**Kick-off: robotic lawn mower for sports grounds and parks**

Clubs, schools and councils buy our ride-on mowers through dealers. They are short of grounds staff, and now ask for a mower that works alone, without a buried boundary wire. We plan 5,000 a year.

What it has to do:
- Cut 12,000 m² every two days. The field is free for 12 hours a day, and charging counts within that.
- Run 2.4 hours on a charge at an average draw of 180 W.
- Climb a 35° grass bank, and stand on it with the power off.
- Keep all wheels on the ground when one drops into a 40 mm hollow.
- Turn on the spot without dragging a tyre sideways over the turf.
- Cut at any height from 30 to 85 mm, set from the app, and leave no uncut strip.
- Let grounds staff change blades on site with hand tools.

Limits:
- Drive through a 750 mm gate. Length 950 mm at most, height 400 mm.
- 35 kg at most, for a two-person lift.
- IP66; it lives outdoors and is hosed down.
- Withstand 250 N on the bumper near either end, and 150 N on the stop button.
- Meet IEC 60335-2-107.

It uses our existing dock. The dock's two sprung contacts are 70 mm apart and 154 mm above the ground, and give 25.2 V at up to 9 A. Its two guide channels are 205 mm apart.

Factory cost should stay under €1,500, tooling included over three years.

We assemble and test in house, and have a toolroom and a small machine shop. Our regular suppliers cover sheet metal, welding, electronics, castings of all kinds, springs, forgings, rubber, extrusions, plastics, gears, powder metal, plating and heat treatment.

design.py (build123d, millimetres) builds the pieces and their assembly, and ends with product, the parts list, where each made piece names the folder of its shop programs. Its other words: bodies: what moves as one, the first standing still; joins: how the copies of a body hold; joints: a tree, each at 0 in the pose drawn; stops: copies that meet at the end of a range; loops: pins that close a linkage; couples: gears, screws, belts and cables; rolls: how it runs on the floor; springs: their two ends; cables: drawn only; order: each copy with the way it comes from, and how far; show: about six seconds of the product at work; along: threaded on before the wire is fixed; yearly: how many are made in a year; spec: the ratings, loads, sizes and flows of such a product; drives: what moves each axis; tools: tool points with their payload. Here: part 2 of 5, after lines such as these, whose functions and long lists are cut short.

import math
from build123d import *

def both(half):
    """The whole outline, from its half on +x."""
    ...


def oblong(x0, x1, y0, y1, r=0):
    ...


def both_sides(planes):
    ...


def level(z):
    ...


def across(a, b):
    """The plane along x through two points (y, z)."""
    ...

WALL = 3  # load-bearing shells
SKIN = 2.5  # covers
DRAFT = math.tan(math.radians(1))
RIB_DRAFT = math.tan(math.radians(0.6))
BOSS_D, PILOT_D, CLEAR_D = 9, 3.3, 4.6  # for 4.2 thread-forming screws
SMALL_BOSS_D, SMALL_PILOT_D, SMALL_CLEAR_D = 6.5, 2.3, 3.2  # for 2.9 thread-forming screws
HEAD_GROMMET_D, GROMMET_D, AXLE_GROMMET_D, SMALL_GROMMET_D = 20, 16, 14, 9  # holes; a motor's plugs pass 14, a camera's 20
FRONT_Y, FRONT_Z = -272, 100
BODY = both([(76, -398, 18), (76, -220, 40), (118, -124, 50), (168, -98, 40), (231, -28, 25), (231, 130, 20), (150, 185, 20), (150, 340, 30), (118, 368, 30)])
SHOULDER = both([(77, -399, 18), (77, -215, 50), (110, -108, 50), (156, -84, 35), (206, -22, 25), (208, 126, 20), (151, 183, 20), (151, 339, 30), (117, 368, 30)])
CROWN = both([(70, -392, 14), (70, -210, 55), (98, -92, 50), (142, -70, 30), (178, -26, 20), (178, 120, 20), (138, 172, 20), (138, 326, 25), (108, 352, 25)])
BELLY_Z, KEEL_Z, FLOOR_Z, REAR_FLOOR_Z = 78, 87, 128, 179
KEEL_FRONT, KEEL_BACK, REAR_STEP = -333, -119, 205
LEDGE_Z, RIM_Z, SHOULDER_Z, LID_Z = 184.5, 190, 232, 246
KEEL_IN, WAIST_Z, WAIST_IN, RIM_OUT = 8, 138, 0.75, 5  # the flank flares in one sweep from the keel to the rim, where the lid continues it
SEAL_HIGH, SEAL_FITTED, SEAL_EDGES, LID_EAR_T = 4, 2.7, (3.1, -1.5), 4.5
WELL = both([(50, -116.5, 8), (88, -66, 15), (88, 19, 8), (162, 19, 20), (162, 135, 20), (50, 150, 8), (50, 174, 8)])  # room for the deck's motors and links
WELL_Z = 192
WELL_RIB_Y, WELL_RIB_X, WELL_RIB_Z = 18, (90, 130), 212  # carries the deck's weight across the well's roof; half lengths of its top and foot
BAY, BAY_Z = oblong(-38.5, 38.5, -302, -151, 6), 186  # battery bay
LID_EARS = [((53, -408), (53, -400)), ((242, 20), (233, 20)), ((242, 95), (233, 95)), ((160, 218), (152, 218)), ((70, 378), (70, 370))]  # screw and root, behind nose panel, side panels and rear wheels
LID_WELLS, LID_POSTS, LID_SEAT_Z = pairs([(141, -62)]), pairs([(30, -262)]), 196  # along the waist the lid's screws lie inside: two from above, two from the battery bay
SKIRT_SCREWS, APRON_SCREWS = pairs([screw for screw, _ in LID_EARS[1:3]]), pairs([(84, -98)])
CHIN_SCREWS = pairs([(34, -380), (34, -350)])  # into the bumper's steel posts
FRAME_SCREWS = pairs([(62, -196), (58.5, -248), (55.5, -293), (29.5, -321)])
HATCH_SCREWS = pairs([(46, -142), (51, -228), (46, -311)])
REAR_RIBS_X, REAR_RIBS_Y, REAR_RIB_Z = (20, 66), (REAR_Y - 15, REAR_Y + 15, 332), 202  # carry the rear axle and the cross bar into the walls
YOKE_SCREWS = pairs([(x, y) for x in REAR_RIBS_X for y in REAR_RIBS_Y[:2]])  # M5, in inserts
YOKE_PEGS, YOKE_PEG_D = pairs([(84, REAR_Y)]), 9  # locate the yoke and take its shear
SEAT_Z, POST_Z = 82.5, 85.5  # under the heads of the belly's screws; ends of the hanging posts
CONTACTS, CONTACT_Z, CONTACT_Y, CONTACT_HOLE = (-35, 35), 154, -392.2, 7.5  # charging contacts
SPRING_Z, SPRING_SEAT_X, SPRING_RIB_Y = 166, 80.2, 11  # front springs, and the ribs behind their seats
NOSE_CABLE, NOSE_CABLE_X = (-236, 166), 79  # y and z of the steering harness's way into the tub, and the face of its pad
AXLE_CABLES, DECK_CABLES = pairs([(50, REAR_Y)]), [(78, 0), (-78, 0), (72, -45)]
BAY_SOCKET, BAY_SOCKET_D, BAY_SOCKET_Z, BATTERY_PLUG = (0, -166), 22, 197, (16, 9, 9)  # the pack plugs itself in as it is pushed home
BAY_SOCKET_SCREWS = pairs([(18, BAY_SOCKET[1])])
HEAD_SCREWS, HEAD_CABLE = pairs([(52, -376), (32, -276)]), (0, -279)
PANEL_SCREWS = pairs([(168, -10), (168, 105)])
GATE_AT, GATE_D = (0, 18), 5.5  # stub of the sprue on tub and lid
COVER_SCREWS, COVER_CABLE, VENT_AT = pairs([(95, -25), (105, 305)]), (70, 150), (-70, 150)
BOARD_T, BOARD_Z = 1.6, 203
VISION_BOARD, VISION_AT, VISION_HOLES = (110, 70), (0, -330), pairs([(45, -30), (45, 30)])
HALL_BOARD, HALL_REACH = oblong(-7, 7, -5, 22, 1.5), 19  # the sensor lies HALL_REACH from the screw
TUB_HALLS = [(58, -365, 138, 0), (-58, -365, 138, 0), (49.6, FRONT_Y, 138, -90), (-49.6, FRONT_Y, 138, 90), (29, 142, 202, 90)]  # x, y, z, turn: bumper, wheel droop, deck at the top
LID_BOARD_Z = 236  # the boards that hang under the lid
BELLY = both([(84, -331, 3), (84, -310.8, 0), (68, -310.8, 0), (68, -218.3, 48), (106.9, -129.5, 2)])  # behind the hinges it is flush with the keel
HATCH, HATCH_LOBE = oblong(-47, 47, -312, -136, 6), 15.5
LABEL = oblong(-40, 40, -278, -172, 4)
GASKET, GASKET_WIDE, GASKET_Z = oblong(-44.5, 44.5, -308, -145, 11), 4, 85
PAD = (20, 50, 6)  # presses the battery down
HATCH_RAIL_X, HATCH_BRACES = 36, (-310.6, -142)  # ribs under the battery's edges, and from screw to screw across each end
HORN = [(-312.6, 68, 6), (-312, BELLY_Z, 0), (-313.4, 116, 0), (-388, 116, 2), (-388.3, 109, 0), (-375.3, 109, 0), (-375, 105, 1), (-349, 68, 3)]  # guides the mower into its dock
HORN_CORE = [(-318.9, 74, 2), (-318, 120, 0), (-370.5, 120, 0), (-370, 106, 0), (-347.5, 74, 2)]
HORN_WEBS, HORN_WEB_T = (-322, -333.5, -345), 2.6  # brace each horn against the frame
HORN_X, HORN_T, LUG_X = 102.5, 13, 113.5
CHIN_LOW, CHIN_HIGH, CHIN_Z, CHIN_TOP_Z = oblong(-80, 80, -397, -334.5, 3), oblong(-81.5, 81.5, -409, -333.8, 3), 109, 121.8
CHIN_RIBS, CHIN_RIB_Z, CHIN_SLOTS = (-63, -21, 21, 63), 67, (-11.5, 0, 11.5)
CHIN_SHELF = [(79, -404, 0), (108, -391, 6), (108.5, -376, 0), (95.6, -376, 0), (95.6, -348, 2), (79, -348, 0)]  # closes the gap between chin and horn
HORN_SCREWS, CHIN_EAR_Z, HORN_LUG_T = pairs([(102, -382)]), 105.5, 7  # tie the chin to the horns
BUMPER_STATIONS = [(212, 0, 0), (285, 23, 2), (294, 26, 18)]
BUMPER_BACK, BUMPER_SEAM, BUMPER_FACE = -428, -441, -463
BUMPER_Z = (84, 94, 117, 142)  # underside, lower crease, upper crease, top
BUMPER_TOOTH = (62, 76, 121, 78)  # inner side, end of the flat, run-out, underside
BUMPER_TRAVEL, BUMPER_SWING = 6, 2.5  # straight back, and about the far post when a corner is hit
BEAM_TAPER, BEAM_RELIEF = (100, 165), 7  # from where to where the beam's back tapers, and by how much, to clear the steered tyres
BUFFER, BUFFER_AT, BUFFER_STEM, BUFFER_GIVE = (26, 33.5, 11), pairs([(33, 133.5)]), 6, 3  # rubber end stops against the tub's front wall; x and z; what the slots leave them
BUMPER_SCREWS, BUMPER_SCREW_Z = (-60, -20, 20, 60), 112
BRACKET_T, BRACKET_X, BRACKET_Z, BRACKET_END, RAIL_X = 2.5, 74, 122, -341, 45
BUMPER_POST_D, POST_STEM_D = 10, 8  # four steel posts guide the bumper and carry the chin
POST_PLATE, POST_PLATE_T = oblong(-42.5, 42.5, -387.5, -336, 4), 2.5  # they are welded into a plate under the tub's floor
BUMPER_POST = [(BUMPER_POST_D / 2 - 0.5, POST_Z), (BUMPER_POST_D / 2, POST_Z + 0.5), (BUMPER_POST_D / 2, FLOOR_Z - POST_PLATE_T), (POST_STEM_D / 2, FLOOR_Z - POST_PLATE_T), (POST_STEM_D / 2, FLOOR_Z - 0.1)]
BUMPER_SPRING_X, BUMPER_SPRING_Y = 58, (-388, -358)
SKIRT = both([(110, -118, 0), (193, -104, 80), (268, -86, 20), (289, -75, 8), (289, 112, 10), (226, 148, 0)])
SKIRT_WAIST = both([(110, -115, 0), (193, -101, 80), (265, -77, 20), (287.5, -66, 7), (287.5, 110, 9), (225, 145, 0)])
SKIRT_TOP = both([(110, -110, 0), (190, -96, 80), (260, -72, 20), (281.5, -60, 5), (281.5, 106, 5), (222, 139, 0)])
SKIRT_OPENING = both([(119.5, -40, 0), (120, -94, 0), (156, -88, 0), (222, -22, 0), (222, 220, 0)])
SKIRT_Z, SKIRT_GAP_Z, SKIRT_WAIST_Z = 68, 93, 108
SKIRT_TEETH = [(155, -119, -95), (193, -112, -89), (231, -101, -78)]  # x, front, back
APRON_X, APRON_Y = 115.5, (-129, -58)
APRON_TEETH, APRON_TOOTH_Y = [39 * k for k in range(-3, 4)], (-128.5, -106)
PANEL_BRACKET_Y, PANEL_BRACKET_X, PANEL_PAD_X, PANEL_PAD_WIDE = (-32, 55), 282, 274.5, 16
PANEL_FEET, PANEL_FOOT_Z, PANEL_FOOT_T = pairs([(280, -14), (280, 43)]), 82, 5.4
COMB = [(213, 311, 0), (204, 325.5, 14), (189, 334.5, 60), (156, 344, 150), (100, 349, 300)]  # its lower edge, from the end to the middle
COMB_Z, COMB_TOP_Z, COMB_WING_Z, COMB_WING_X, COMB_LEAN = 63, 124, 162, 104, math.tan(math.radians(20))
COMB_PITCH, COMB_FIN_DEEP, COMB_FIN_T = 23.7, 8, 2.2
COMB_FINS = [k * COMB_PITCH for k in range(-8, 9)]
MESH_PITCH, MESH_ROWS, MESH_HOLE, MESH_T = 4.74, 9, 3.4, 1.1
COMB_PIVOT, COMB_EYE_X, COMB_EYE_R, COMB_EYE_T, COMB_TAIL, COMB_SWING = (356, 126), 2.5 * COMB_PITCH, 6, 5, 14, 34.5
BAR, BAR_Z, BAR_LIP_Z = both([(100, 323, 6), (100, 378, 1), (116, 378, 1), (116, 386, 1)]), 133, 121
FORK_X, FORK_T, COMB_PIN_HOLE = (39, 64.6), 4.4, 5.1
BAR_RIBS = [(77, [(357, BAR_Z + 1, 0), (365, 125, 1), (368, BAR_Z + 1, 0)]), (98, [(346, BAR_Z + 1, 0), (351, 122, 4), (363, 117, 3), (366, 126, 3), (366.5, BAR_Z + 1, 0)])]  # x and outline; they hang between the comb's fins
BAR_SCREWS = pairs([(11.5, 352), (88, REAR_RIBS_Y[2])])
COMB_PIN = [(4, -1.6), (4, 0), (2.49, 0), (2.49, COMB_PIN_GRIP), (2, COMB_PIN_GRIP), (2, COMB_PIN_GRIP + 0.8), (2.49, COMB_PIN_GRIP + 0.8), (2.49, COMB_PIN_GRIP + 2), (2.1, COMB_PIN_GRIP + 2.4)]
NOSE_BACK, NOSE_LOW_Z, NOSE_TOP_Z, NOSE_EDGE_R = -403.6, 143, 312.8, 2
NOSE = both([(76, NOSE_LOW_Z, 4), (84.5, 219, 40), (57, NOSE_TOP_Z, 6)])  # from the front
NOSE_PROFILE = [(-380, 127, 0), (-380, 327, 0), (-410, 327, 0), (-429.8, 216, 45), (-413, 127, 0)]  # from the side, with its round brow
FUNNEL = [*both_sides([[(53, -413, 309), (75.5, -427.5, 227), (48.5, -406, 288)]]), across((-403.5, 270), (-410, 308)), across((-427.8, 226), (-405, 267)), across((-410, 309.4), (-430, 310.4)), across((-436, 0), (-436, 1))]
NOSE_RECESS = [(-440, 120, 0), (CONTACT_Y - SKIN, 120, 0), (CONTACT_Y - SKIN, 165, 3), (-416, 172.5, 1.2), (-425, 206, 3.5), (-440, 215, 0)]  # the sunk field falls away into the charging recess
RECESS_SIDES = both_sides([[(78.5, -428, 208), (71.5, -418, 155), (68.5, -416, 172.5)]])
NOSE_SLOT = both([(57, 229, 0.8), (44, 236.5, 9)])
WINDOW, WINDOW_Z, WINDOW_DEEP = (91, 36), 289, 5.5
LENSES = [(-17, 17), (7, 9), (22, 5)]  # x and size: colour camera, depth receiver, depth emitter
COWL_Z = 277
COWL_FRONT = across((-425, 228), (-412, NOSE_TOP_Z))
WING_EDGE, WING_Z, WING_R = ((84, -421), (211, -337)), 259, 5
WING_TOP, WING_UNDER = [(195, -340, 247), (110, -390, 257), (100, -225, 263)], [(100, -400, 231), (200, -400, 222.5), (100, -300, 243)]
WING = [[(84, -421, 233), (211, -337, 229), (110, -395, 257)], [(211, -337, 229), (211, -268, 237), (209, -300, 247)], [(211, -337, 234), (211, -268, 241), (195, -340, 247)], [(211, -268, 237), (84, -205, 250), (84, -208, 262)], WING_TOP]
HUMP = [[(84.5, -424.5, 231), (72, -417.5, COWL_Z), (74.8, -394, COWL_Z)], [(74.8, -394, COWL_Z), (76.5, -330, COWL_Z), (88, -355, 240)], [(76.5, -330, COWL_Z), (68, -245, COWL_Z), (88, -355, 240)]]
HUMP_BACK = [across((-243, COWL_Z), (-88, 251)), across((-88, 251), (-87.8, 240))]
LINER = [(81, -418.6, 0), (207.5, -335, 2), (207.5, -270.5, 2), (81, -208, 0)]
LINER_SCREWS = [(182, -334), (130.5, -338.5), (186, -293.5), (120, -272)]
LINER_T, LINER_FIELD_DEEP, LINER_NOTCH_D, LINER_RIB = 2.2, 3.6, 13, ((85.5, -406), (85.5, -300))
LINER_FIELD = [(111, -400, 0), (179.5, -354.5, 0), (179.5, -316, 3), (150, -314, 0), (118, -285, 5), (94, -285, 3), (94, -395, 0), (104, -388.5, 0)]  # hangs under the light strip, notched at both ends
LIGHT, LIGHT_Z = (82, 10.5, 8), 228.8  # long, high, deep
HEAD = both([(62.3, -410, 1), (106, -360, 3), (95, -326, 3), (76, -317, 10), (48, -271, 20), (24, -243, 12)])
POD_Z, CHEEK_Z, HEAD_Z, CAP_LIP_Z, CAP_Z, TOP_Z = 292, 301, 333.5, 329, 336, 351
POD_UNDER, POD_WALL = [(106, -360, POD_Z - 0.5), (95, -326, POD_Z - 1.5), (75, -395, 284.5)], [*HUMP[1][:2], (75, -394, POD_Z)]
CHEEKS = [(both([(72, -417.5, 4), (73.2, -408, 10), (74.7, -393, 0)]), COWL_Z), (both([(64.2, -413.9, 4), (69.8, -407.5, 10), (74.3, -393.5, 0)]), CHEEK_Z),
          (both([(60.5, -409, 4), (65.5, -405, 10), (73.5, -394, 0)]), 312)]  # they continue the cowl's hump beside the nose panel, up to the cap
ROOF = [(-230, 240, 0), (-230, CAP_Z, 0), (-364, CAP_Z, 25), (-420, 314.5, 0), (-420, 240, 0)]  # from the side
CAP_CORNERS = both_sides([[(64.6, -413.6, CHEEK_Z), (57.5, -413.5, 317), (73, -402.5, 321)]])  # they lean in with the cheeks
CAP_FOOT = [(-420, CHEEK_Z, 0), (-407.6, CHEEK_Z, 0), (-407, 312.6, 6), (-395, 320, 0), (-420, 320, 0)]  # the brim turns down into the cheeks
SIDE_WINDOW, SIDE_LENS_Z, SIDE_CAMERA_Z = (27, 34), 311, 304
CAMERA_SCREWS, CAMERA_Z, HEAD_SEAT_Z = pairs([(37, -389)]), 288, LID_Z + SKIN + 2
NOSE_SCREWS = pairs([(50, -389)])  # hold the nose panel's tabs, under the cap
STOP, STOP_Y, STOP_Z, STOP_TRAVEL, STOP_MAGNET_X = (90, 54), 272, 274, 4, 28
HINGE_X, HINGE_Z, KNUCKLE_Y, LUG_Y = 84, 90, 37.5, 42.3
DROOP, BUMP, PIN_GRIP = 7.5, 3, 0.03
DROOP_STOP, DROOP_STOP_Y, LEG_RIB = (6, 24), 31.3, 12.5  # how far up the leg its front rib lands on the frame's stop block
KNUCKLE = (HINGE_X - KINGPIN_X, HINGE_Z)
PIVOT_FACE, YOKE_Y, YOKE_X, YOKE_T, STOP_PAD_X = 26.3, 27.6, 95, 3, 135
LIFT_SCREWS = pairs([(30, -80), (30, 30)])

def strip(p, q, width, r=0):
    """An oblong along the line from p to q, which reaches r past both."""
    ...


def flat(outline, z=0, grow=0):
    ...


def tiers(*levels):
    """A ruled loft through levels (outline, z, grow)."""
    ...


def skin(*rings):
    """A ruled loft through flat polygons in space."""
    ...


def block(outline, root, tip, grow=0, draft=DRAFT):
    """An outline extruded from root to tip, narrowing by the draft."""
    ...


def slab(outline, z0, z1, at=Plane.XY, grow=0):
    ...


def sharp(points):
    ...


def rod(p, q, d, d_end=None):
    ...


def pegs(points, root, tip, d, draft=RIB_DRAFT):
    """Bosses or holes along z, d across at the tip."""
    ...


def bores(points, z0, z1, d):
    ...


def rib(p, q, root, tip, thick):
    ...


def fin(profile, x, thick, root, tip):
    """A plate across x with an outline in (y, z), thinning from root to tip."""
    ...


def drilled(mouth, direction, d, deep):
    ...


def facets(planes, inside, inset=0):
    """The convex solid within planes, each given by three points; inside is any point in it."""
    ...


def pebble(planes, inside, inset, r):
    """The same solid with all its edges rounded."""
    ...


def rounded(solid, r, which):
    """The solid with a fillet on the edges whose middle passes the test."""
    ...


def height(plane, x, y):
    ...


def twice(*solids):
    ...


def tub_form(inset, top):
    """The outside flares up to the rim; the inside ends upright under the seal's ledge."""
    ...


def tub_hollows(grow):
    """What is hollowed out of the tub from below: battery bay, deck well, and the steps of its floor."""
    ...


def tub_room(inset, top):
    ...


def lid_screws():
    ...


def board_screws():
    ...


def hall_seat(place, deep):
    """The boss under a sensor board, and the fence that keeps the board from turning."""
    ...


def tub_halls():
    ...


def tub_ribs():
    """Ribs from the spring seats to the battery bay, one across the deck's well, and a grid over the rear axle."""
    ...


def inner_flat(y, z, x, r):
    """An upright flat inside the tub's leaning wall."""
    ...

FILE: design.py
def make_tub():
    roof, floor = WELL_Z + WALL, FLOOR_Z + WALL
    with BuildPart() as tub:
        add(tub_form(0, RIM_Z))
        add([*pegs(lid_screws(), RIM_Z, 176, BOSS_D - 0.6, DRAFT), *twice(*[rib(screw, root, RIM_Z, 176.5, 3.4) for screw, root in LID_EARS])])
        add([*pegs(SKIRT_SCREWS, RIM_Z, FLOOR_Z, 8), *[rib((x, y), (math.copysign(226, x), y), 182, FLOOR_Z, 3.2) for x, y in SKIRT_SCREWS]])
        add([block(WELL, roof, 170, WALL, -DRAFT), block(BAY, BAY_Z + WALL, 170, WALL, -RIB_DRAFT)])
        add(tub_room(WALL, LEDGE_Z + 1), mode=Mode.SUBTRACT)
        add(block(BODY, 200, LEDGE_Z, SEAL_EDGES[0] + 0.4) - tub_hollows(WALL)[:2], mode=Mode.SUBTRACT)  # the seal's ledge
        add(tub_ribs())
        add(tub_hollows(0), mode=Mode.SUBTRACT)
        # bosses inside
        add([*pegs(FRAME_SCREWS, KEEL_Z + 1, KEEL_Z + 15, BOSS_D - 0.4), *pegs(HATCH_SCREWS, KEEL_Z + 1, KEEL_Z + 10, 10),
             *pegs(BAR_SCREWS, REAR_FLOOR_Z + 1, REAR_FLOOR_Z + 14, BOSS_D), *pegs(YOKE_SCREWS, REAR_FLOOR_Z + 1, REAR_FLOOR_Z + 12, 12),
             *pegs(YOKE_PEGS, REAR_FLOOR_Z + 1, REAR_FLOOR_Z - YOKE_T - 0.5, YOKE_PEG_D - 0.3), *pegs(BAY_SOCKET_SCREWS, BAY_Z + 2, BAY_SOCKET_Z, SMALL_BOSS_D), *pegs(board_screws(), roof - 1, BOARD_Z, SMALL_BOSS_D), *pegs([GATE_AT], roof - 1, WELL_RIB_Z, GATE_D),
             *[solid for k, root in ((0, floor), (1, floor), (4, roof)) for solid in hall_seat(tub_halls()[k], TUB_HALLS[k][2] - root + 1)],
             *[pegs([(x, y)], KEEL_Z + 1, z, SMALL_BOSS_D)[0] for x, y, z, _ in TUB_HALLS[2:4]]])  # the spring ribs keep these two boards from turning
        # posts and wells for the lid's inner screws
        add([*pegs(LID_WELLS, FLOOR_Z + 1, LID_SEAT_Z, BOSS_D + 0.4), *pegs(LID_POSTS, BAY_Z + 1, LID_SEAT_Z, 14)])
        add([*pegs(LID_WELLS, LID_SEAT_Z + 1, LID_SEAT_Z - 11, PILOT_D), *pegs(LID_WELLS, FLOOR_Z - 1, LID_SEAT_Z - 13.5, 5),
             *pegs(LID_POSTS, BAY_Z - 1, LID_SEAT_Z - WALL, 9), *bores(LID_POSTS, BAY_Z, LID_SEAT_Z + 1, CLEAR_D)], mode=Mode.SUBTRACT)
        # posts for the skirt, and the seats and slide rails of the bumper
        add([*pegs(APRON_SCREWS, FLOOR_Z + 1, POST_Z, BOSS_D), *[rib((x, y), (x, KEEL_BACK - 1.5), FLOOR_Z + 1, KEEL_Z + 1, 3.4) for x, y in APRON_SCREWS]])
        add(twice(rib((RAIL_X, -387), (RAIL_X, BRACKET_END), FLOOR_Z + 1, BRACKET_Z + BRACKET_T + 0.3, 2.4),
                  block(oblong(BUMPER_SPRING_X - 4.2, BUMPER_SPRING_X + 4.2, BUMPER_SPRING_Y[1] - 0.05, BUMPER_SPRING_Y[1] + 3.5), FLOOR_Z + 1, 118, draft=RIB_DRAFT)))
        # spring seats, the grommets' pads and contact bosses
        add([*twice(rod((76.2, FRONT_Y, SPRING_Z), (SPRING_SEAT_X, FRONT_Y, SPRING_Z), 23.2, 23), rod((SPRING_SEAT_X - 1, FRONT_Y, SPRING_Z), (SPRING_SEAT_X + 5, FRONT_Y, SPRING_Z), 15.6, 14.8),
                    rod((76.2, *NOSE_CABLE), (NOSE_CABLE_X, *NOSE_CABLE), 22.4, 22.2)), *[rod((x, CONTACT_Y + 4.5, CONTACT_Z), (x, CONTACT_Y, CONTACT_Z), 12.3, 12) for x in CONTACTS]])
        add([*twice(inner_flat(*NOSE_CABLE, NOSE_CABLE_X - WALL, GROMMET_D / 2 + 2.8), inner_flat(FRONT_Y, SPRING_Z - 1.5, 75.95, 9), rod((NOSE_CABLE_X + 3, *NOSE_CABLE), (NOSE_CABLE_X, *NOSE_CABLE), 19.4, 19))], mode=Mode.SUBTRACT)
        add([*twice(rod((SPRING_SEAT_X + 6, FRONT_Y, SPRING_Z), (SPRING_SEAT_X - 1, FRONT_Y, SPRING_Z), 10.6, 10.2), rod((70, *NOSE_CABLE), (82, *NOSE_CABLE), GROMMET_D)),
             *[rod((x, CONTACT_Y - 1, CONTACT_Z), (x, CONTACT_Y + 8, CONTACT_Z), CONTACT_HOLE) for x in CONTACTS]], mode=Mode.SUBTRACT)
        add([*pegs(lid_screws(), RIM_Z + 1, RIM_Z - 12, PILOT_D), *pegs(SKIRT_SCREWS, FLOOR_Z - 1, FLOOR_Z + 23, PILOT_D - 0.2), *pegs(SKIRT_SCREWS, RIM_Z + 1, FLOOR_Z + 26, PILOT_D - 0.5),
             *pegs(FRAME_SCREWS, KEEL_Z - 1, KEEL_Z + 13, PILOT_D), *bores(HATCH_SCREWS, KEEL_Z - 1, KEEL_Z + 7.5, 5),
             *pegs(BAR_SCREWS, REAR_FLOOR_Z - 1, REAR_FLOOR_Z + 12, PILOT_D), *bores(YOKE_SCREWS, REAR_FLOOR_Z - 1, REAR_FLOOR_Z + 9, 6), *pegs(YOKE_PEGS, REAR_FLOOR_Z - 5, REAR_FLOOR_Z, 4),
             *pegs(BAY_SOCKET_SCREWS, BAY_SOCKET_Z + 1, BAY_SOCKET_Z - 8.5, SMALL_PILOT_D), *pegs(board_screws(), BOARD_Z + 1, BOARD_Z - 9, SMALL_PILOT_D),
             *[pegs([(x, y)], z + 1, z - 8.8, SMALL_PILOT_D)[0] for x, y, z, _ in TUB_HALLS], *[pegs([(x, y)], KEEL_Z - 1, z - 11.5, 3)[0] for x, y, z, _ in TUB_HALLS[2:4]],
             *pegs(APRON_SCREWS, POST_Z - 1, POST_Z + 12, PILOT_D), *pegs(APRON_SCREWS, floor + 1, POST_Z + 14.5, 4.4), *bores(CHIN_SCREWS, FLOOR_Z - 1, floor + 1, 4.3),
             *bores(LIFT_SCREWS, WELL_Z - 1, roof + 1, 4.5), *bores(DECK_CABLES, WELL_Z - 0.1, roof + 1, GROMMET_D),
             *bores(AXLE_CABLES, REAR_FLOOR_Z - 1, REAR_FLOOR_Z + 4, GROMMET_D), *bores([BAY_SOCKET], BAY_Z - 1, BAY_Z + 4, BAY_SOCKET_D)], mode=Mode.SUBTRACT)
    return tub.part


def make_lid_seal():
    with BuildPart() as seal:
        add(block(BODY, 0, SEAL_HIGH, SEAL_EDGES[0], 2 * DRAFT))
        add(block(BODY, -1, SEAL_HIGH + 1, SEAL_EDGES[1] - 2 * DRAFT, -2 * DRAFT), mode=Mode.SUBTRACT)
    return seal.part


def lid_form(inset, bottom):
    """Outside it rises flush from the tub's rim."""
    foot = [(BODY, bottom, SEAL_EDGES[0] - WALL)] if inset else [(BODY, bottom, RIM_OUT)]
    return tiers(*foot, (BODY, 203 - inset / 3, 2.7 - inset), (SHOULDER, SHOULDER_Z - inset / 2, -inset), (CROWN, LID_Z - inset, -inset / 2))


def lid_halls():
    return [Plane((side * STOP_MAGNET_X, STOP_Y - HALL_REACH, LID_BOARD_Z), x_dir=(-1, 0, 0), z_dir=(0, 0, -1)).location for side in (1, -1)]


def make_lid():
    screws, under = HEAD_SCREWS + PANEL_SCREWS + COVER_SCREWS, LID_Z - WALL
    vision, sensors = [(VISION_AT[0] + x, VISION_AT[1] + y) for x, y in VISION_HOLES], [tuple(at.position)[:2] for at in lid_halls()]
    with BuildPart() as lid:
        add([lid_form(0, RIM_Z + 0.2), block(BODY, RIM_Z + 1, LEDGE_Z + SEAL_FITTED, SEAL_EDGES[0] - 0.1)])
        add(twice(*[block(strip(screw, root, BOSS_D + 1, 5), RIM_Z, RIM_Z + LID_EAR_T) for screw, root in LID_EARS]))
        add(lid_form(WALL, LEDGE_Z), mode=Mode.SUBTRACT)
        # wells and posts for the inner screws, bosses, ribs and the stop spring's seat
        add([*[well & lid_form(1, LEDGE_Z) for well in pegs(LID_WELLS, LID_Z, LID_SEAT_Z, 14.6)], *pegs(LID_POSTS, under + 1, LID_SEAT_Z, BOSS_D)])
        add([*pegs(screws, under + 1, LID_Z - 14.5, BOSS_D), *pegs(vision, under + 1, LID_BOARD_Z, SMALL_BOSS_D), *[solid for at in lid_halls() for solid in hall_seat(at, under + 1 - LID_BOARD_Z)],
             *pegs([(0, STOP_Y)], LID_Z - 1, LID_Z + 3, 12.6), *pegs([GATE_AT], LID_Z - 1, LID_Z + 3, GATE_D),
             *[rib((-reach, y), (reach, y), under + 1, under - 8, 2) for y, reach in ((-200, 60), (-60, 110), (COVER_SCREWS[0][1], 150), (80, 160), (200, 120))]])
        add([*bores(lid_screws(), RIM_Z - 1, RIM_Z + LID_EAR_T + 1, CLEAR_D), *pegs(screws, LID_Z + 1, LID_Z - 12.5, PILOT_D), *pegs(vision + sensors, LID_BOARD_Z - 1, LID_BOARD_Z + 8.5, SMALL_PILOT_D),
             *pegs([(0, STOP_Y)], LID_Z + 4, LID_Z, 8.6), *bores([HEAD_CABLE], under - 1, LID_Z + 1, HEAD_GROMMET_D), *bores([COVER_CABLE], under - 1, LID_Z + 1, GROMMET_D), *bores([VENT_AT], under - 1, LID_Z + 1, 6)], mode=Mode.SUBTRACT)
        add([*pegs(LID_WELLS, LID_Z + 1, LID_SEAT_Z + SKIN, 9.6), *bores(LID_WELLS, LID_SEAT_Z - 1, LID_SEAT_Z + 3, 4.4), *pegs(LID_POSTS, LID_SEAT_Z - 1, LID_SEAT_Z + 11.5, PILOT_D),
             *pegs(LID_POSTS, LID_Z + 1, LID_SEAT_Z + 14, 4.4)], mode=Mode.SUBTRACT)
    return lid.part


def hatch_form(root, tip, grow):
    """The hatch's outline with its six lobes."""
    return block(HATCH, root, tip, grow) + [rod((x, y, root), (x, y, tip), HATCH_LOBE + 2 * grow, HATCH_LOBE + 2 * grow - 2 * abs(tip - root) * DRAFT) for x, y in HATCH_SCREWS]


def make_hatch():
    with BuildPart() as hatch:
        add(hatch_form(BELLY_Z + WALL, BELLY_Z, 0))
        add(block(GASKET, BELLY_Z + 2, GASKET_Z, -0.2) - block(GASKET, GASKET_Z + 1, BELLY_Z, 0.5 - GASKET_WIDE))  # presses the gasket
        add([*pegs(HATCH_SCREWS, BELLY_Z + 2, GASKET_Z - 0.5, 14.4), *pegs(HATCH_SCREWS, SEAT_Z, KEEL_Z, 8)])
        add(twice(rib((HATCH_RAIL_X, -296), (HATCH_RAIL_X, -157), BELLY_Z + 2, KEEL_Z, 2.2)))  # carry the battery
        add([rib((-HATCH_SCREWS[0][0], y), (HATCH_SCREWS[0][0], y), BELLY_Z + 2, KEEL_Z - 0.5, 2.2) for y in HATCH_BRACES])  # keep the ends on the gasket
        add([*pegs(HATCH_SCREWS, BELLY_Z - 1, SEAT_Z, 10.5), block(LABEL, BELLY_Z - 1, BELLY_Z + 0.5)], mode=Mode.SUBTRACT)
        add(pegs(HATCH_SCREWS, KEEL_Z + 1, SEAT_Z - 1, 4.5), mode=Mode.SUBTRACT)
    return hatch.part


def make_hatch_gasket():
    with BuildPart() as gasket:
        extrude(flat(GASKET), 3, dir=(0, 0, 1))
        extrude(flat(GASKET, grow=-GASKET_WIDE), 3, dir=(0, 0, 1), mode=Mode.SUBTRACT)
    return gasket.part


def make_battery_pad():
    with BuildPart() as pad:
        with BuildSketch():
            RectangleRounded(*PAD[:2], 5)
        extrude(amount=PAD[2])
    return pad.part


def droop_face(along):
    """Where the edge of the swing arm's rib lies at full droop, so far up its leg."""
    p = (Vector(on_leg(along, LEG_RIB + 0.02)) - Vector(KNUCKLE)).rotate(Axis.Z, -DROOP) + Vector(HINGE_X, HINGE_Z)
    return (p.X, p.Y)


def hinge_lugs():
    """Two lugs; the front one has a block on its inner side that ends the droop."""
    (low_x, low_z), (top_x, top_z) = [droop_face(along) for along in DROOP_STOP]
    inner = [(80, 121, 5), (70.5, KEEL_Z - 0.5, 0), (64.3, KEEL_Z - 0.5, 0), (64, BELLY_Z, 0)]
    front, back = [(LUG_X, BELLY_Z, 0), (LUG_X - 0.5, top_z + 2, 4), (97, 121, 7), *inner], [(96, BELLY_Z, 11), (99.5, 121, 7), *inner]
    stop = sharp([(low_x - 0.3, BELLY_Z), (top_x + 2, BELLY_Z), (top_x + 1.5, top_z), (top_x, top_z), (low_x, low_z)])
    plates = [(front, -LUG_Y, 7), (back, LUG_Y, 7), (stop, -DROOP_STOP_Y - 5, 10)]
    return [slab(lug, -FRONT_Y - y - 9, -FRONT_Y - y + 9, Plane.XZ) & rib((0, FRONT_Y + y), (200, FRONT_Y + y), BELLY_Z, 124, thick) for lug, y, thick in plates]


def horn():
    """A hollow guide horn, with the webs and the stringer that brace it against the frame."""
    inner, low = HORN_X - HORN_T / 2 + 1, KEEL_Z - 3
    web = sharp([(83, BELLY_Z), (inner, BELLY_Z), (inner, 102), (90.5, low), (83, low)])
    webs = [slab(web, -y - 3, -y + 3, Plane.XZ) & rib((0, y), (200, y), BELLY_Z, 104, HORN_WEB_T) for y in HORN_WEBS]
    stringer = block(oblong(81.9, 84.6, HORN_WEBS[-1] - HORN_WEB_T / 2, -326), BELLY_Z, low, draft=RIB_DRAFT)
    solid = fin(HORN, HORN_X, HORN_T, BELLY_Z, 125) + fin(HORN, HORN_X, HORN_T, BELLY_Z, 60)
    return [solid - fin(HORN_CORE, HORN_X, HORN_T - 6, 121, 70), *webs, stringer]


def belly_frame_form():
    """The frame as cast, without its drilled holes."""
    with BuildPart() as frame:
        add(tiers((BELLY, BELLY_Z, -2), (BELLY, BELLY_Z + 2.5, 0.2), (BELLY, KEEL_Z - 0.3, 0)))
        add(block(BELLY, KEEL_Z, BELLY_Z + WALL, -2.6, 3 * DRAFT) - hatch_form(BELLY_Z, KEEL_Z + 1, 4.8), mode=Mode.SUBTRACT)
        add(pegs(FRAME_SCREWS, BELLY_Z + 2, KEEL_Z, 15, 2 * DRAFT))
        add(twice(*hinge_lugs(), *horn()))
        add(twice(*pegs([(HORN_X + 2, FRONT_Y - DROOP_STOP_Y - 5.5)], BELLY_Z - 1, BELLY_Z + 13, 4.5, 2 * DRAFT)), mode=Mode.SUBTRACT)  # cores out the stop block
        add([hatch_form(KEEL_Z + 1, BELLY_Z - 1, 0.7), *pegs(FRAME_SCREWS, BELLY_Z - 1, SEAT_Z, 10.5, 3 * DRAFT)], mode=Mode.SUBTRACT)
        add(pegs(FRAME_SCREWS, KEEL_Z + 1, SEAT_Z - 1, CLEAR_D, 3 * DRAFT), mode=Mode.SUBTRACT)
    return frame.part


def hinge_hole():
    """Mouth, direction, size and depth of the hole for the hinge pin."""
    return (HINGE_X, FRONT_Y - 60, HINGE_Z), AFT, 10 - PIN_GRIP, 107


def make_belly_frame():
    with BuildPart() as frame:
        add(belly_frame_form())
        add([*twice(drilled(*hinge_hole())), *bores(HORN_SCREWS, CHIN_Z - 1, CHIN_Z + HORN_LUG_T + 1, 4)], mode=Mode.SUBTRACT)
    return frame.part


def chin_form(inset, top):
    return tiers((CHIN_LOW, BELLY_Z + inset, -inset), (CHIN_HIGH, CHIN_Z, -inset), (CHIN_HIGH, top, (0.15 if inset else -0.15) - inset))


def chin_ribs(inset):
    return [tiers((oblong(x - 3.5, x + 3.5, -381, -345, 0), CHIN_RIB_Z + inset, -inset), (oblong(x - 4.3, x + 4.3, -390, -339, 0), BELLY_Z + inset + 1.5, -inset)) for x in CHIN_RIBS]


def chin_slots():
    return [tiers((oblong(x - 2, x + 2, -420, -394), BELLY_Z - 1, 0.3), (oblong(x - 2, x + 2, -420, -394), 99, 0)) for x in CHIN_SLOTS]


def make_chin():
    with BuildPart() as chin:
        add([chin_form(0, CHIN_TOP_Z), *chin_ribs(0), *twice(block(CHIN_SHELF, CHIN_Z, CHIN_EAR_Z))])
        add([chin_form(SKIN, CHIN_TOP_Z + 1), *chin_ribs(2.2)], mode=Mode.SUBTRACT)
        add([*pegs(CHIN_SCREWS, BELLY_Z + 1, POST_Z, 13.4), *twice(rib((RAIL_X, -362), (RAIL_X, -335.5), BELLY_Z + 1, CHIN_TOP_Z, 2.5))])  # the bumper slides on these rails
        add([*pegs(CHIN_SCREWS, BELLY_Z - 1, SEAT_Z, 9), *bores(CHIN_SCREWS, BELLY_Z, POST_Z + 1, CLEAR_D), *pegs(HORN_SCREWS, CHIN_Z + 1, CHIN_EAR_Z - 1, CLEAR_D), *chin_slots()], mode=Mode.SUBTRACT)
    return chin.part

# ---------------------------------------------------------------- bumper


def bumper_loft(section, way, short=0, stations=BUMPER_STATIONS):
    """A section of (y, z, how much of the nose's cut-back it takes; None on the beam's back) swept from end to end of the bumper."""
    stations = [(x - short * (cut > 0), back, cut) for x, back, cut in stations]
    stations = [*[(-x, back, cut) for x, back, cut in reversed(stations)], *stations]
    lean = lambda x, y: way * (y - BUMPER_SEAM) * 2 * DRAFT * math.copysign(abs(x) > 288, x)
    point = lambda x, back, y, z: (x - lean(x, y), y + back, z)
    return skin(*[[point(x, back, y + (-beam_relief(x) if share is None else cut * share), z) for y, z, share in section] for x, back, cut in stations])


def beam_relief(x):
    return BEAM_RELIEF * min(max((abs(x) - BEAM_TAPER[0]) / (BEAM_TAPER[1] - BEAM_TAPER[0]), 0), 1)


def bumper_nose(inset, back):
    low, lower, upper, top = BUMPER_Z
    land = [] if inset else [(back - 1, top - 0.1, 0)]  # keeps the steep ends from running out in a knife's edge
    return bumper_loft([(back, low + inset * 1.1, 0), (BUMPER_FACE + 1 + inset, lower + inset * 0.65, 0.9), (BUMPER_FACE + inset, upper - inset * 0.45, 1), *land, (back, top - inset * 1.5, 0)], -1, inset)


def bumper_teeth(inset, back):
    inner, flat_end, run_out, under = BUMPER_TOOTH
    ring = lambda y, shrink, reach, rise: [(inner + shrink, y, under + shrink), (flat_end - shrink / 4, y, under + shrink), (reach - 3.6 * shrink, y, rise), (reach - 3.6 * shrink, y, 99), (inner + shrink, y, 99)]
    return twice(skin(ring(back, inset, run_out, 93), ring(BUMPER_FACE + 0.4 + inset, inset + 0.5, run_out, 93.5)))


def make_bumper_skin():
    with BuildPart() as cover:
        add([bumper_nose(0, BUMPER_SEAM), *bumper_teeth(0, BUMPER_SEAM)])
        add([bumper_nose(WALL, BUMPER_SEAM + 0.5), *bumper_teeth(WALL, BUMPER_SEAM + 0.5)], mode=Mode.SUBTRACT)
    return cover.part


def bumper_channel(inset, front):
    low, top = BUMPER_Z[0] + inset, BUMPER_Z[3] - inset
    section = [(BUMPER_BACK - inset, low + 0.5, None), (front, low, 0), (front, top, 0), (BUMPER_BACK - inset, top - 0.5, None)]
    return bumper_loft(section, 1, inset, [*[(x, 0, 0) for x in BEAM_TAPER], *BUMPER_STATIONS])


def make_bumper_beam():
    along_y, inside = Plane.XZ.location, -BUMPER_BACK + WALL
    screws = [(x, BUMPER_SCREW_Z) for x in BUMPER_SCREWS]
    with BuildPart() as beam:
        add(bumper_channel(0, BUMPER_SEAM))
        add(bumper_channel(WALL, BUMPER_SEAM - 3), mode=Mode.SUBTRACT)
        # ribs and screw bosses
        add([s.moved(along_y) for s in [*[rib((x, BUMPER_Z[0] + 2), (x, BUMPER_Z[3] - 2), inside - 1 + beam_relief(x), -BUMPER_SEAM - 0.5, 2) for x in range(-200, 201, 40)], *pegs(screws, inside - 1, inside + 11, BOSS_D)]])
        add([s.moved(along_y) for s in [*pegs(screws, -BUMPER_BACK - 1, inside + 9, PILOT_D), *bores(BUFFER_AT, -BUMPER_BACK - 1, inside + 0.5, BUFFER_STEM)]], mode=Mode.SUBTRACT)
    return beam.part


def bent(points, thick, radius):
    """The section of a sheet whose outer face follows points and turns left by square bends."""
    ends = (0, len(points) - 1)
    outer = [(x, y, 0 if k in ends else radius + thick) for k, (x, y) in enumerate(points)]
    ways = [(Vector(b) - Vector(a)).normalized() for a, b in zip(points, points[1:])]
    inward = [sum((Vector(-w.Y, w.X) for w in ways[max(k - 1, 0):k + 1]), Vector()) * thick for k in range(len(points))]
    return outer + [(x + n.X, y + n.Y, radius if r else 0) for (x, y, r), n in zip(outer, inward)][::-1]


def spring_window(x):
    """A window in the bumper's bracket, with a tongue that enters the spring."""
    front, back = BUMPER_SPRING_Y[0], BUMPER_SPRING_Y[1] + 6
    return [(x + 4.7, front, 0), (x + 4.7, back, 1), (x - 4.7, back, 1), (x - 4.7, front, 0), (x - 2.2, front, 0), (x - 2.2, front + 8, 1), (x + 2.2, front + 8, 1), (x + 2.2, front, 0)]


def post_slots():
    """The rear slots guide the bumper and hold it against its springs; the front ones are wider, so that it can swing."""
    half, ahead = BUMPER_POST_D / 2, CHIN_SCREWS[-1][1]
    room = lambda y: 0.3 + (ahead - y) * math.sin(math.radians(BUMPER_SWING))
    return [oblong(x - half - room(y), x + half + room(y), y - half - BUMPER_TRAVEL - BUFFER_GIVE, y + half + 0.03 + (y < ahead) / 2, 4) for x, y in CHIN_SCREWS]


def make_bumper_bracket():
    top = BRACKET_Z + BRACKET_T
    with BuildPart() as bracket:
        add(slab(bent([(BRACKET_END, top), (BUMPER_BACK, top), (BUMPER_BACK, BUMPER_SCREW_Z - 9)], BRACKET_T, BRACKET_T), -BRACKET_X, BRACKET_X, Plane.YZ))
        with BuildSketch(Plane.XY.offset(top)):
            add([flat(outline) for outline in (*post_slots(), spring_window(BUMPER_SPRING_X), spring_window(-BUMPER_SPRING_X))])
        extrude(amount=-BRACKET_T, mode=Mode.SUBTRACT)
        add([rod((x, BUMPER_BACK - 1, BUMPER_SCREW_Z), (x, BUMPER_BACK + BRACKET_T + 0.5, BUMPER_SCREW_Z), CLEAR_D) for x in BUMPER_SCREWS], mode=Mode.SUBTRACT)
    return bracket.part


def make_post_plate():
    with BuildPart() as plate:
        add(slab(POST_PLATE, FLOOR_Z - POST_PLATE_T, FLOOR_Z))
        add(bores(CHIN_SCREWS, FLOOR_Z - POST_PLATE_T - 1, FLOOR_Z + 1, POST_STEM_D + 0.1), mode=Mode.SUBTRACT)
    return plate.part


def make_bumper_post():
    """Tapped M4 at both ends: for the chin below, and for the screws through the tub's floor above."""
    with BuildPart() as post:
        add(shaft(BUMPER_POST))
        add([*bores([(0, 0)], POST_Z - 1, POST_Z + 10, 4), *bores([(0, 0)], POST_Z, POST_Z + 12.5, 3.3),
             *bores([(0, 0)], FLOOR_Z - 8.5, FLOOR_Z + 1, 4), *bores([(0, 0)], FLOOR_Z - 11, FLOOR_Z, 3.3)], mode=Mode.SUBTRACT)
    return post.part


# ---------------------------------------------------------------- skirt, cross bar and rear comb


def skirt_shell(inset, bottom):
    return tiers((SKIRT, bottom, -inset), (SKIRT_WAIST, SKIRT_WAIST_Z - inset / 4, -inset), (SKIRT_TOP, FLOOR_Z - inset, -inset * 0.75))


def bracket_slope(x):
    """How high the face of the panel's bracket lies at x."""
    return PANEL_FOOT_Z + PANEL_FEET[0][0] - x


def panel_brackets(skin_off):
    """The brackets as seen from inside the skirt; a wall further out, the pockets behind them."""
    floor = slab(sharp([(265, bracket_slope(265) + skin_off * math.sqrt(2)), (300, bracket_slope(300) + skin_off * math.sqrt(2)), (300, 140), (265, 140)]), -100, 100, Plane.XZ)
    pads = [oblong(PANEL_PAD_X, 310, y - PANEL_PAD_WIDE / 2, y + PANEL_PAD_WIDE / 2, 4) for x, y in PANEL_FEET if x > 0]
    return twice(*[block(plan, SKIRT_Z - 6, 135, -skin_off, -RIB_DRAFT) & floor for plan in (oblong(PANEL_BRACKET_X, 310, *PANEL_BRACKET_Y, 4), *pads)])


def skirt_form(inset, bottom):
    apron = block(oblong(-APRON_X, APRON_X, -160, 0), BELLY_Z + WALL - inset, 140, inset, -DRAFT)
    return skirt_shell(inset, bottom) - [apron, *panel_brackets(WALL - inset)]


def skirt_gaps():
    """Where grass enters between the teeth, under the front wall and under the apron."""
    return [*twice(block(oblong(APRON_X - 8, 268, -150, -60), SKIRT_GAP_Z, 60, draft=-DRAFT) - block(oblong(0, APRON_X + WALL, -160, 0), BELLY_Z, 100, draft=-DRAFT)), block(oblong(-APRON_X, APRON_X, -150, -50), BELLY_Z, 60, draft=-DRAFT)]


def behind_apron():
    """The apron ends at the deck's lip; its side walls lean away from the rising deck."""
    return slab(sharp([(APRON_Y[1] + 1, 60), (250, 60), (250, 140), (APRON_Y[1] - 17, 140), (APRON_Y[1], BELLY_Z + WALL)]), -APRON_X - 5, APRON_X + 5, Plane.YZ)


def panel_screw(x, y):
    """Where a screw's head lies on the bracket's pad, and the way it looks."""
    return (x, y, PANEL_FOOT_Z), Vector(-math.copysign(1, x), 0, -1).normalized()


def skirt_moulding():
    """The skirt as moulded, without the holes in its brackets."""
    (front, back), under = APRON_TOOTH_Y, BELLY_Z + 1
    tooth = lambda x, front, back: fin([(front, SKIRT_Z, 1.5), (back, SKIRT_Z, 0), (back + 1, FLOOR_Z - 2, 0), (front + 19, FLOOR_Z - 2, 0), (front + 11.5, SKIRT_WAIST_Z, 0)], x, 4.4, FLOOR_Z, SKIRT_Z)
    with BuildPart() as skirt:
        add(skirt_form(0, SKIRT_Z))
        add([skirt_form(WALL, SKIRT_Z - 1), *skirt_gaps()], mode=Mode.SUBTRACT)
        add(twice(*[tooth(*size) for size in SKIRT_TEETH]))
        add(block(oblong(-APRON_X - WALL, APRON_X + WALL, APRON_Y[0], front + 20, 1), BELLY_Z, BELLY_Z + WALL))
        add([fin([(front, under, 0), (front + 0.5, SKIRT_Z, 0), (back - 1, SKIRT_Z, 0), (back, under, 0)], x, 2.4, under, SKIRT_Z) for x in APRON_TEETH])
        add([rib((x - 3, front + 1.6), (x + 3, front + 1.6), under, SKIRT_Z, 2.4) for x in APRON_TEETH[1:-1]])  # blunt fronts
        add(pegs(APRON_SCREWS, under, POST_Z, 13.4))
        add([block(SKIRT_OPENING, 60, 140, 0.7, RIB_DRAFT), behind_apron(), block(oblong(-126, 126, -160, KEEL_BACK + 2), POST_Z + 0.5, 140, draft=-DRAFT)], mode=Mode.SUBTRACT)
        add([*pegs(APRON_SCREWS, BELLY_Z - 1, SEAT_Z, 9), *bores(APRON_SCREWS, BELLY_Z, POST_Z + 0.2, CLEAR_D), *bores(SKIRT_SCREWS, FLOOR_Z - 4, FLOOR_Z + 1, CLEAR_D)], mode=Mode.SUBTRACT)
    return skirt.part


def make_skirt():
    with BuildPart() as skirt:
        add(skirt_moulding())
        add([rod(Vector(at) + way, Vector(at) - way * (WALL + 1), SMALL_CLEAR_D) for at, way in (panel_screw(*foot) for foot in PANEL_FEET)], mode=Mode.SUBTRACT)
    return skirt.part


def bar_form():
    """The cross bar as moulded, without the holes for the pins."""
    (y, z), top, (wide, back, _) = COMB_PIVOT, BAR_Z + WALL, BAR[3]
    lug = [(y - 13, BAR_Z + 1, 0), (y - 5, z - 6, 5.5), (y + 5.5, z - 6, 5.5), (y + 8, BAR_Z + 1, 0)]
    gusset = sharp([(BAR[0][1] + 2, top - 1), (back - 2, top - 1), (366, REAR_FLOOR_Z), (BAR[0][1] + 4, REAR_FLOOR_Z)])
    with BuildPart() as bar:
        add([block(BAR, BAR_Z, top), rib((1 - wide, back - 1.8), (wide - 1, back - 1.8), BAR_Z + 1, BAR_LIP_Z, 2.6)])
        add(twice(*[fin(lug, x, FORK_T, BAR_Z + 1, z - 7) for x in FORK_X], *[fin(outline, x, 2.4, BAR_Z + 1, 110) for x, outline in BAR_RIBS]))
        # pads that the comb's tails rest against, and the wells and ribs that stand under the tub
        add(twice(block(oblong(COMB_EYE_X - 4, FORK_X[1], y - COMB_TAIL - 1, y - COMB_TAIL + 4), BAR_Z + 1, z + COMB_EYE_R - 0.14)))
        add([*pegs(BAR_SCREWS, top - 1, REAR_FLOOR_Z, 13.4), rib((-88, REAR_RIBS_Y[2]), (88, REAR_RIBS_Y[2]), top - 1, REAR_FLOOR_Z, 2.6), rib((-100, back - 2.5), (100, back - 2.5), top - 1, REAR_FLOOR_Z - 6, 2.6), *twice(*[fin(gusset, x, 2.6, top - 1, REAR_FLOOR_Z + 1) for x in (BAR_SCREWS[0][0], 52, BAR_SCREWS[2][0])])])
        add([*pegs(BAR_SCREWS, BAR_Z - 1, REAR_FLOOR_Z - WALL, 8.6), *bores(BAR_SCREWS, REAR_FLOOR_Z - 4, REAR_FLOOR_Z + 1, CLEAR_D)], mode=Mode.SUBTRACT)
    return bar.part


def make_cross_bar():
    with BuildPart() as bar:
        add(bar_form())
        add(rod((-110, *COMB_PIVOT), (110, *COMB_PIVOT), COMB_PIN_HOLE), mode=Mode.SUBTRACT)
    return bar.part


def make_comb_pin():
    with BuildPart() as pin:
        add(shaft(COMB_PIN))
    return pin.part


def comb_y(x, z=COMB_Z):
    """The back of the comb's wall, which leans back and bends forward at its ends."""
    line = [(0, COMB[-1][1], 0), *COMB[::-1]]
    (x0, y0, _), (x1, y1, _) = next(pair for pair in zip(line, line[1:]) if abs(x) <= pair[1][0])
    return y0 + (y1 - y0) * (abs(x) - x0) / (x1 - x0) + (z - COMB_Z) * COMB_LEAN


def comb_room(inset, low, high, reach=0):
    """All that lies ahead of a layer in the comb's wall; reach lengthens its ends."""
    (x, y, _), (u, v, _) = COMB[:2]
    end = (x + (x - u) * reach / (v - y), y - reach, 0)
    outline = both([end, *COMB[1:]])
    rise = lambda z: Vector(0, (z - COMB_Z) * COMB_LEAN, z)
    return Solid.extrude(flat(outline, 0, -inset).moved(Pos(rise(low))), rise(high) - rise(low))


def comb_eye():
    """Takes a pin; its tail rests against the cross bar, so that the comb can't swing inward."""
    (y, z), r, back = COMB_PIVOT, COMB_EYE_R, lambda z: comb_y(COMB_EYE_X, z) - 1
    outline = [(back(z - 13), z - 13, 0), (back(COMB_TOP_Z), COMB_TOP_Z, 0), (y + 1.8, z + r, r), (y - COMB_TAIL, z + r - 0.2, 0), (y - COMB_TAIL, z + 1.5, 2), (y - 3, z - r - 1, 4)]
    return slab(outline, COMB_EYE_X - 4, COMB_EYE_X + 4, Plane.YZ) & rib((COMB_EYE_X, 0), (COMB_EYE_X, 300), -372, -330, COMB_EYE_T).moved(Plane.XZ.location)


def comb_fin(x):
    """It grows out of the wall over the height of the mesh."""
    top, full = COMB_TOP_Z if abs(x) < COMB_WING_X else COMB_WING_Z - 6, COMB_Z + 24
    at = lambda z, deep: (comb_y(x, z) - SKIN - deep, z, 0)
    outline = [at(COMB_Z + 0.5, -1.9), at(top - 0.5, -1.9), at(top - 1, COMB_FIN_DEEP), at(full, COMB_FIN_DEEP), at(COMB_Z + 1, 0.8)]
    return slab(outline, x - 2, x + 2, Plane.YZ) & rib((x, 0), (x, 300), -comb_y(x, top), 12 - comb_y(x), COMB_FIN_T + 0.4).moved(Plane.XZ.location)


def comb_mesh():
    """What is cut from the wall to leave a thin band with diamond holes in staggered rows, from end to end."""
    half, top, holes = MESH_HOLE / 2, COMB_Z + 6 + (MESH_ROWS - 1) * MESH_PITCH / 2, []
    for row in range(MESH_ROWS):
        z = COMB_Z + 3.8 + row * MESH_PITCH / 2
        for x in (MESH_PITCH * (k + (row + 1) % 2 / 2) for k in range(-45, 45)):
            if abs(x) < COMB[0][0] - 4 and min(abs(x - at) for at in COMB_FINS) > MESH_PITCH * 0.6:
                holes.append(block(sharp([(x + half, z), (x, z + half), (x - half, z), (x, z - half)]), -comb_y(x, z) - 5, 7 - comb_y(x, z), 5 * DRAFT).moved(Plane.XZ.location))
    return [comb_room(MESH_T, COMB_Z - 2, top + 4, 10) & slab(sharp([(300, COMB_Z + 1.2), (370, COMB_Z + 1.9), (370, top), (300, top + 1)]), -210, 210, Plane.YZ), *holes]


def comb_form():
    """The comb as moulded, without the holes in its eyes."""
    wings = both([(220, COMB_Z, 0), (220, COMB_WING_Z - 14, 0), (185, COMB_WING_Z, 20), (COMB_WING_X, COMB_WING_Z, 2), (COMB_WING_X - 2, COMB_TOP_Z, 1)])
    with BuildPart() as comb:
        add(comb_room(0, COMB_Z - 1, COMB_WING_Z + 1))
        add(comb_room(SKIN - 0.3, COMB_Z - 2, COMB_WING_Z + 2, 10), mode=Mode.SUBTRACT)
        add(slab(wings, -400, -280, Plane.XZ), mode=Mode.INTERSECT)
        add(comb_mesh(), mode=Mode.SUBTRACT)
        add([*twice(comb_eye()), *[comb_fin(x) for x in COMB_FINS]])
    return comb.part


def make_rear_comb():
    with BuildPart() as comb:
        add(comb_form())
        add(twice(rod((COMB_EYE_X - 5, *COMB_PIVOT), (COMB_EYE_X + 5, *COMB_PIVOT), COMB_PIN_HOLE + 0.1)), mode=Mode.SUBTRACT)
    return comb.part


# ---------------------------------------------------------------- nose and head


def nose_form(inset):
    form = block(NOSE, 388, 440, 15.6 * DRAFT - inset).moved(Plane.XZ.location) & slab(NOSE_PROFILE, -100, 100, Plane.YZ, -inset)
    return form if inset else form.solid().fillet(NOSE_EDGE_R, [edge for edge in form.edges() if edge.bounding_box().max.Y < NOSE_BACK and (abs((edge @ 0.5).X) > 1 or abs((edge @ 0.5).Z - 216) > 50)])


def nose_hollows(grow):
    return [pebble(FUNNEL, (0, -425, 280), -grow, 2.4), slab(NOSE_RECESS, -100, 100, Plane.YZ, grow) & facets(RECESS_SIDES, (0, -420, 150), -grow)]


def nose_openings():
    """The window's opening, and the slot under it."""
    return [block(outline, 398, 432, draft=-DRAFT / 1.5).moved(Plane.XZ.location) for outline in (oblong(-38, 38, 278, 301, 3), NOSE_SLOT)]


def nose_tabs():
    """They reach back into the head, and lie on two of its bosses."""
    ring = lambda x, y, grow: [(x + u * (4.3 + grow), y, CAMERA_Z + SKIN / 2 + v * (SKIN / 2 + grow)) for u, v in ((-1, -1), (1, -1), (1, 1), (-1, 1))]
    return [skin(ring(x, y - 23, 20 * RIB_DRAFT), ring(x, y + 5, -8 * RIB_DRAFT)) & (nose_form(1) + slab(oblong(-60, 60, -400, y + 6), CAMERA_Z - 2, CAMERA_Z + 5)) for x, y in NOSE_SCREWS]


def nose_panel_form():
    """The panel as moulded, without the holes in its tabs."""
    with BuildPart() as nose:
        add(nose_form(0))
        add(nose_form(SKIN) + slab(oblong(-100, 100, NOSE_BACK, -380), 120, 330) - nose_hollows(SKIN), mode=Mode.SUBTRACT)
        add(nose_tabs())
        add([*nose_hollows(0), *nose_openings(), *[rod((x, CONTACT_Y - 5, CONTACT_Z), (x, CONTACT_Y + 1, CONTACT_Z), CONTACT_HOLE + 0.5) for x in CONTACTS]], mode=Mode.SUBTRACT)
    return nose.part


def make_nose_panel():
    with BuildPart() as nose:
        add(nose_panel_form())
        add(bores(NOSE_SCREWS, CAMERA_Z - 1, CAMERA_Z + SKIN + 1, SMALL_CLEAR_D), mode=Mode.SUBTRACT)
    return nose.part


def make_front_window():
    with BuildPart() as window:
        with BuildSketch():
            RectangleRounded(*WINDOW, 5)
        extrude(amount=WINDOW_DEEP, taper=3)
        with BuildSketch():
            RectangleRounded(WINDOW[0] - 4, WINDOW[1] - 4, 3)
        extrude(amount=WINDOW_DEEP - 2, taper=3, mode=Mode.SUBTRACT)
        for x, d in LENSES:
            with Locations((x, 0, WINDOW_DEEP)):
                Hole(d / 2 + 0.15)
    return window.part


def cowl_form(inset):
    hump = facets([*both_sides(HUMP), *HUMP_BACK, COWL_FRONT, level(COWL_Z), level(205)], (0, -330, 240), inset)
    wings = pebble([*both_sides(WING), across((-424, 228), (-411, NOSE_TOP_Z)), level(WING_Z), level(200)], (0, -330, 240), inset, WING_R)
    return wings + rounded(hump, 4 - inset, lambda p: p.Y < -410 and 215 < p.Z < 265)


def under_cowl(lift=0):
    return twice(facets([WING_UNDER, level(LID_Z + 0.3), [(0, 0, 0), (0, 1, 0), (0, 0, 1)], level(150)], (100, -330, 200)).moved(Pos(0, 0, lift)))


def nose_gap():
    """The opening in cowl, head and cap that takes the nose panel."""
    return slab(NOSE, 390, 440, Plane.XZ, 0.4) & facets([across((-398.4, 320), (-397.2, 220))], (0, -410, 260))


def light_place(side):
    a, b = (Vector(side * x, y, LIGHT_Z) for x, y in WING_EDGE)
    way = (b - a).normalized() * side
    return Plane((a + b) / 2, x_dir=way, z_dir=(0, 0, 1))


def wing_z(x, y):
    return min(height(WING_TOP, x, y), WING_Z)


def liner_z(x, y):
    """The top of the liner's boss at a screw: low enough for the screw's hole to stay blind."""
    return round(min(height(WING_UNDER, x, y) + 5, wing_z(x, y) - 10), 1)


def light_gaps():
    return [block(oblong(-LIGHT[0] / 2 - 0.2, LIGHT[0] / 2 + 0.2, -8, 7.5), LIGHT[1], -12, draft=-DRAFT).moved(light_place(side).location) for side in (1, -1)]


def make_cowl():
    with BuildPart() as cowl:
        add(cowl_form(0))
        add([cowl_form(SKIN), *under_cowl()], mode=Mode.SUBTRACT)
        add([nose_gap(), *light_gaps()], mode=Mode.SUBTRACT)
        # wells for the head's screws and bosses for the liners
        add([*pegs(HEAD_SCREWS, COWL_Z - 1, LID_Z, 19.4, DRAFT), *twice(*[pegs([at], wing_z(*at) - 1.2, liner_z(*at), SMALL_BOSS_D)[0] for at in LINER_SCREWS])])
        add([*pegs(HEAD_SCREWS, COWL_Z + 1, LID_Z + SKIN, 14.6, DRAFT), *bores(HEAD_SCREWS, LID_Z - 1, LID_Z + 3, CLEAR_D), *bores([HEAD_CABLE], COWL_Z - 4, COWL_Z + 1, HEAD_GROMMET_D),
             *twice(*[pegs([at], liner_z(*at) - 1, wing_z(*at) - 1.8, SMALL_PILOT_D)[0] for at in LINER_SCREWS])], mode=Mode.SUBTRACT)
    return cowl.part


def liner_layer(low, high):
    plane = lambda lift: [(x, y, z + lift) for x, y, z in WING_UNDER]
    return facets([plane(low), plane(high)], (100, -400, 231 + (low + high) / 2))


def make_left_liner():
    deep, half, notch = LINER_FIELD_DEEP, LIGHT[0] / 2, lambda d, draft: pegs(LINER_SCREWS[:1], 215, 245, d, draft)
    lip = block(oblong(0.2 - half, half - 0.2, -3.5, 8), 0, -8).moved(light_place(1).location)
    with BuildPart() as liner:
        add(slab(LINER, 200, 270) & liner_layer(0, LINER_T) & cowl_form(SKIN + 0.2))
        add([(block(LINER_FIELD, 255, 215, 0.4) - notch(LINER_NOTCH_D, DRAFT)) & liner_layer(-deep, 1), lip & liner_layer(-deep, 9), rib(*LINER_RIB, 250, 220, LINER_T + 0.3) & liner_layer(-deep, 1)])
        add((block(LINER_FIELD, 255, 215, 0.4 - LINER_T) - notch(LINER_NOTCH_D + 2 * LINER_T, DRAFT)) & liner_layer(LINER_T - deep, 5) - slab(oblong(-60, 60, -9, 8.5), -9, 20, light_place(1)), mode=Mode.SUBTRACT)
        add(block(oblong(-half - 0.1, half + 0.1, -5, 6.1), 0, 12, draft=-DRAFT).moved(light_place(1).location), mode=Mode.SUBTRACT)
        add([pegs([at], liner_z(*at) - 11, liner_z(*at), 11.4)[0] & liner_layer(0.5 - deep * (at == LINER_SCREWS[1]), 20) for at in LINER_SCREWS])
        add([hole for at in LINER_SCREWS for hole in (*pegs([at], liner_z(*at) - 12, liner_z(*at) - 2, 7), *bores([at], liner_z(*at) - 3, liner_z(*at) + 1, SMALL_CLEAR_D))], mode=Mode.SUBTRACT)
    return liner.part


def make_right_liner():
    with BuildPart() as liner:
        add(make_left_liner())
        mirror(about=Plane.YZ, mode=Mode.REPLACE)
    return liner.part


def make_light_strip():
    long, high, deep = LIGHT
    with BuildPart() as light:
        with BuildSketch():
            RectangleRounded(long, high, 1)
        extrude(amount=deep, taper=1)
        chamfer(light.faces().sort_by(Axis.Z)[-1].edges(), 0.8)
        with BuildSketch(Plane.XY.offset(deep)):
            Rectangle(long - 4, 1.2)
        extrude(amount=-0.3, taper=30, mode=Mode.SUBTRACT)  # the crease along its middle
        with BuildSketch():
            Rectangle(long - 4, high - 4)
        extrude(amount=deep - 2, taper=1, mode=Mode.SUBTRACT)  # takes the lamps
    return light.part


def pod_place(side):
    """The middle of a pod's end wall, at its underside; y points outward."""
    a, b = (Vector(side * x, y, POD_Z) for x, y, _ in HEAD[1:3])
    return Plane((a + b) / 2, x_dir=(a - b).normalized() * side, z_dir=(0, 0, 1))


def side_camera_screws():
    return [tuple(pod_place(side).from_local_coords((0, -24, 0)))[:2] for side in (1, -1)]


def pod_gaps():
    return [block(oblong(-SIDE_WINDOW[0] / 2, SIDE_WINDOW[0] / 2, -4, 3), SKIN, 50, draft=-RIB_DRAFT).moved(pod_place(side).location) for side in (1, -1)]


def head_form(inset, top):
    """The wall thins toward the top, from both sides."""
    form = block(HEAD, top, COWL_Z + inset, -inset, RIB_DRAFT if inset else -RIB_DRAFT)
    return form - twice(facets([POD_UNDER, POD_WALL, level(270)], (100, -360, 280), -inset))


def cheeks(inset):
    (foot, z), *upper = CHEEKS
    return tiers((foot, z - bool(inset) / 2, -inset), *[(outline, z, -inset) for outline, z in upper])


def under_roof(inset):
    return slab(ROOF, -130, 130, Plane.YZ, -inset)


def under_cap():
    return under_roof(SKIN) & facets(CAP_CORNERS, (0, -300, 300), SKIN)


def cap_foot(grow=0):
    return slab(CAP_FOOT, -90, 90, Plane.YZ, grow)


def under(plane, inset=0):
    return facets([plane], (0, -300, 0), inset)
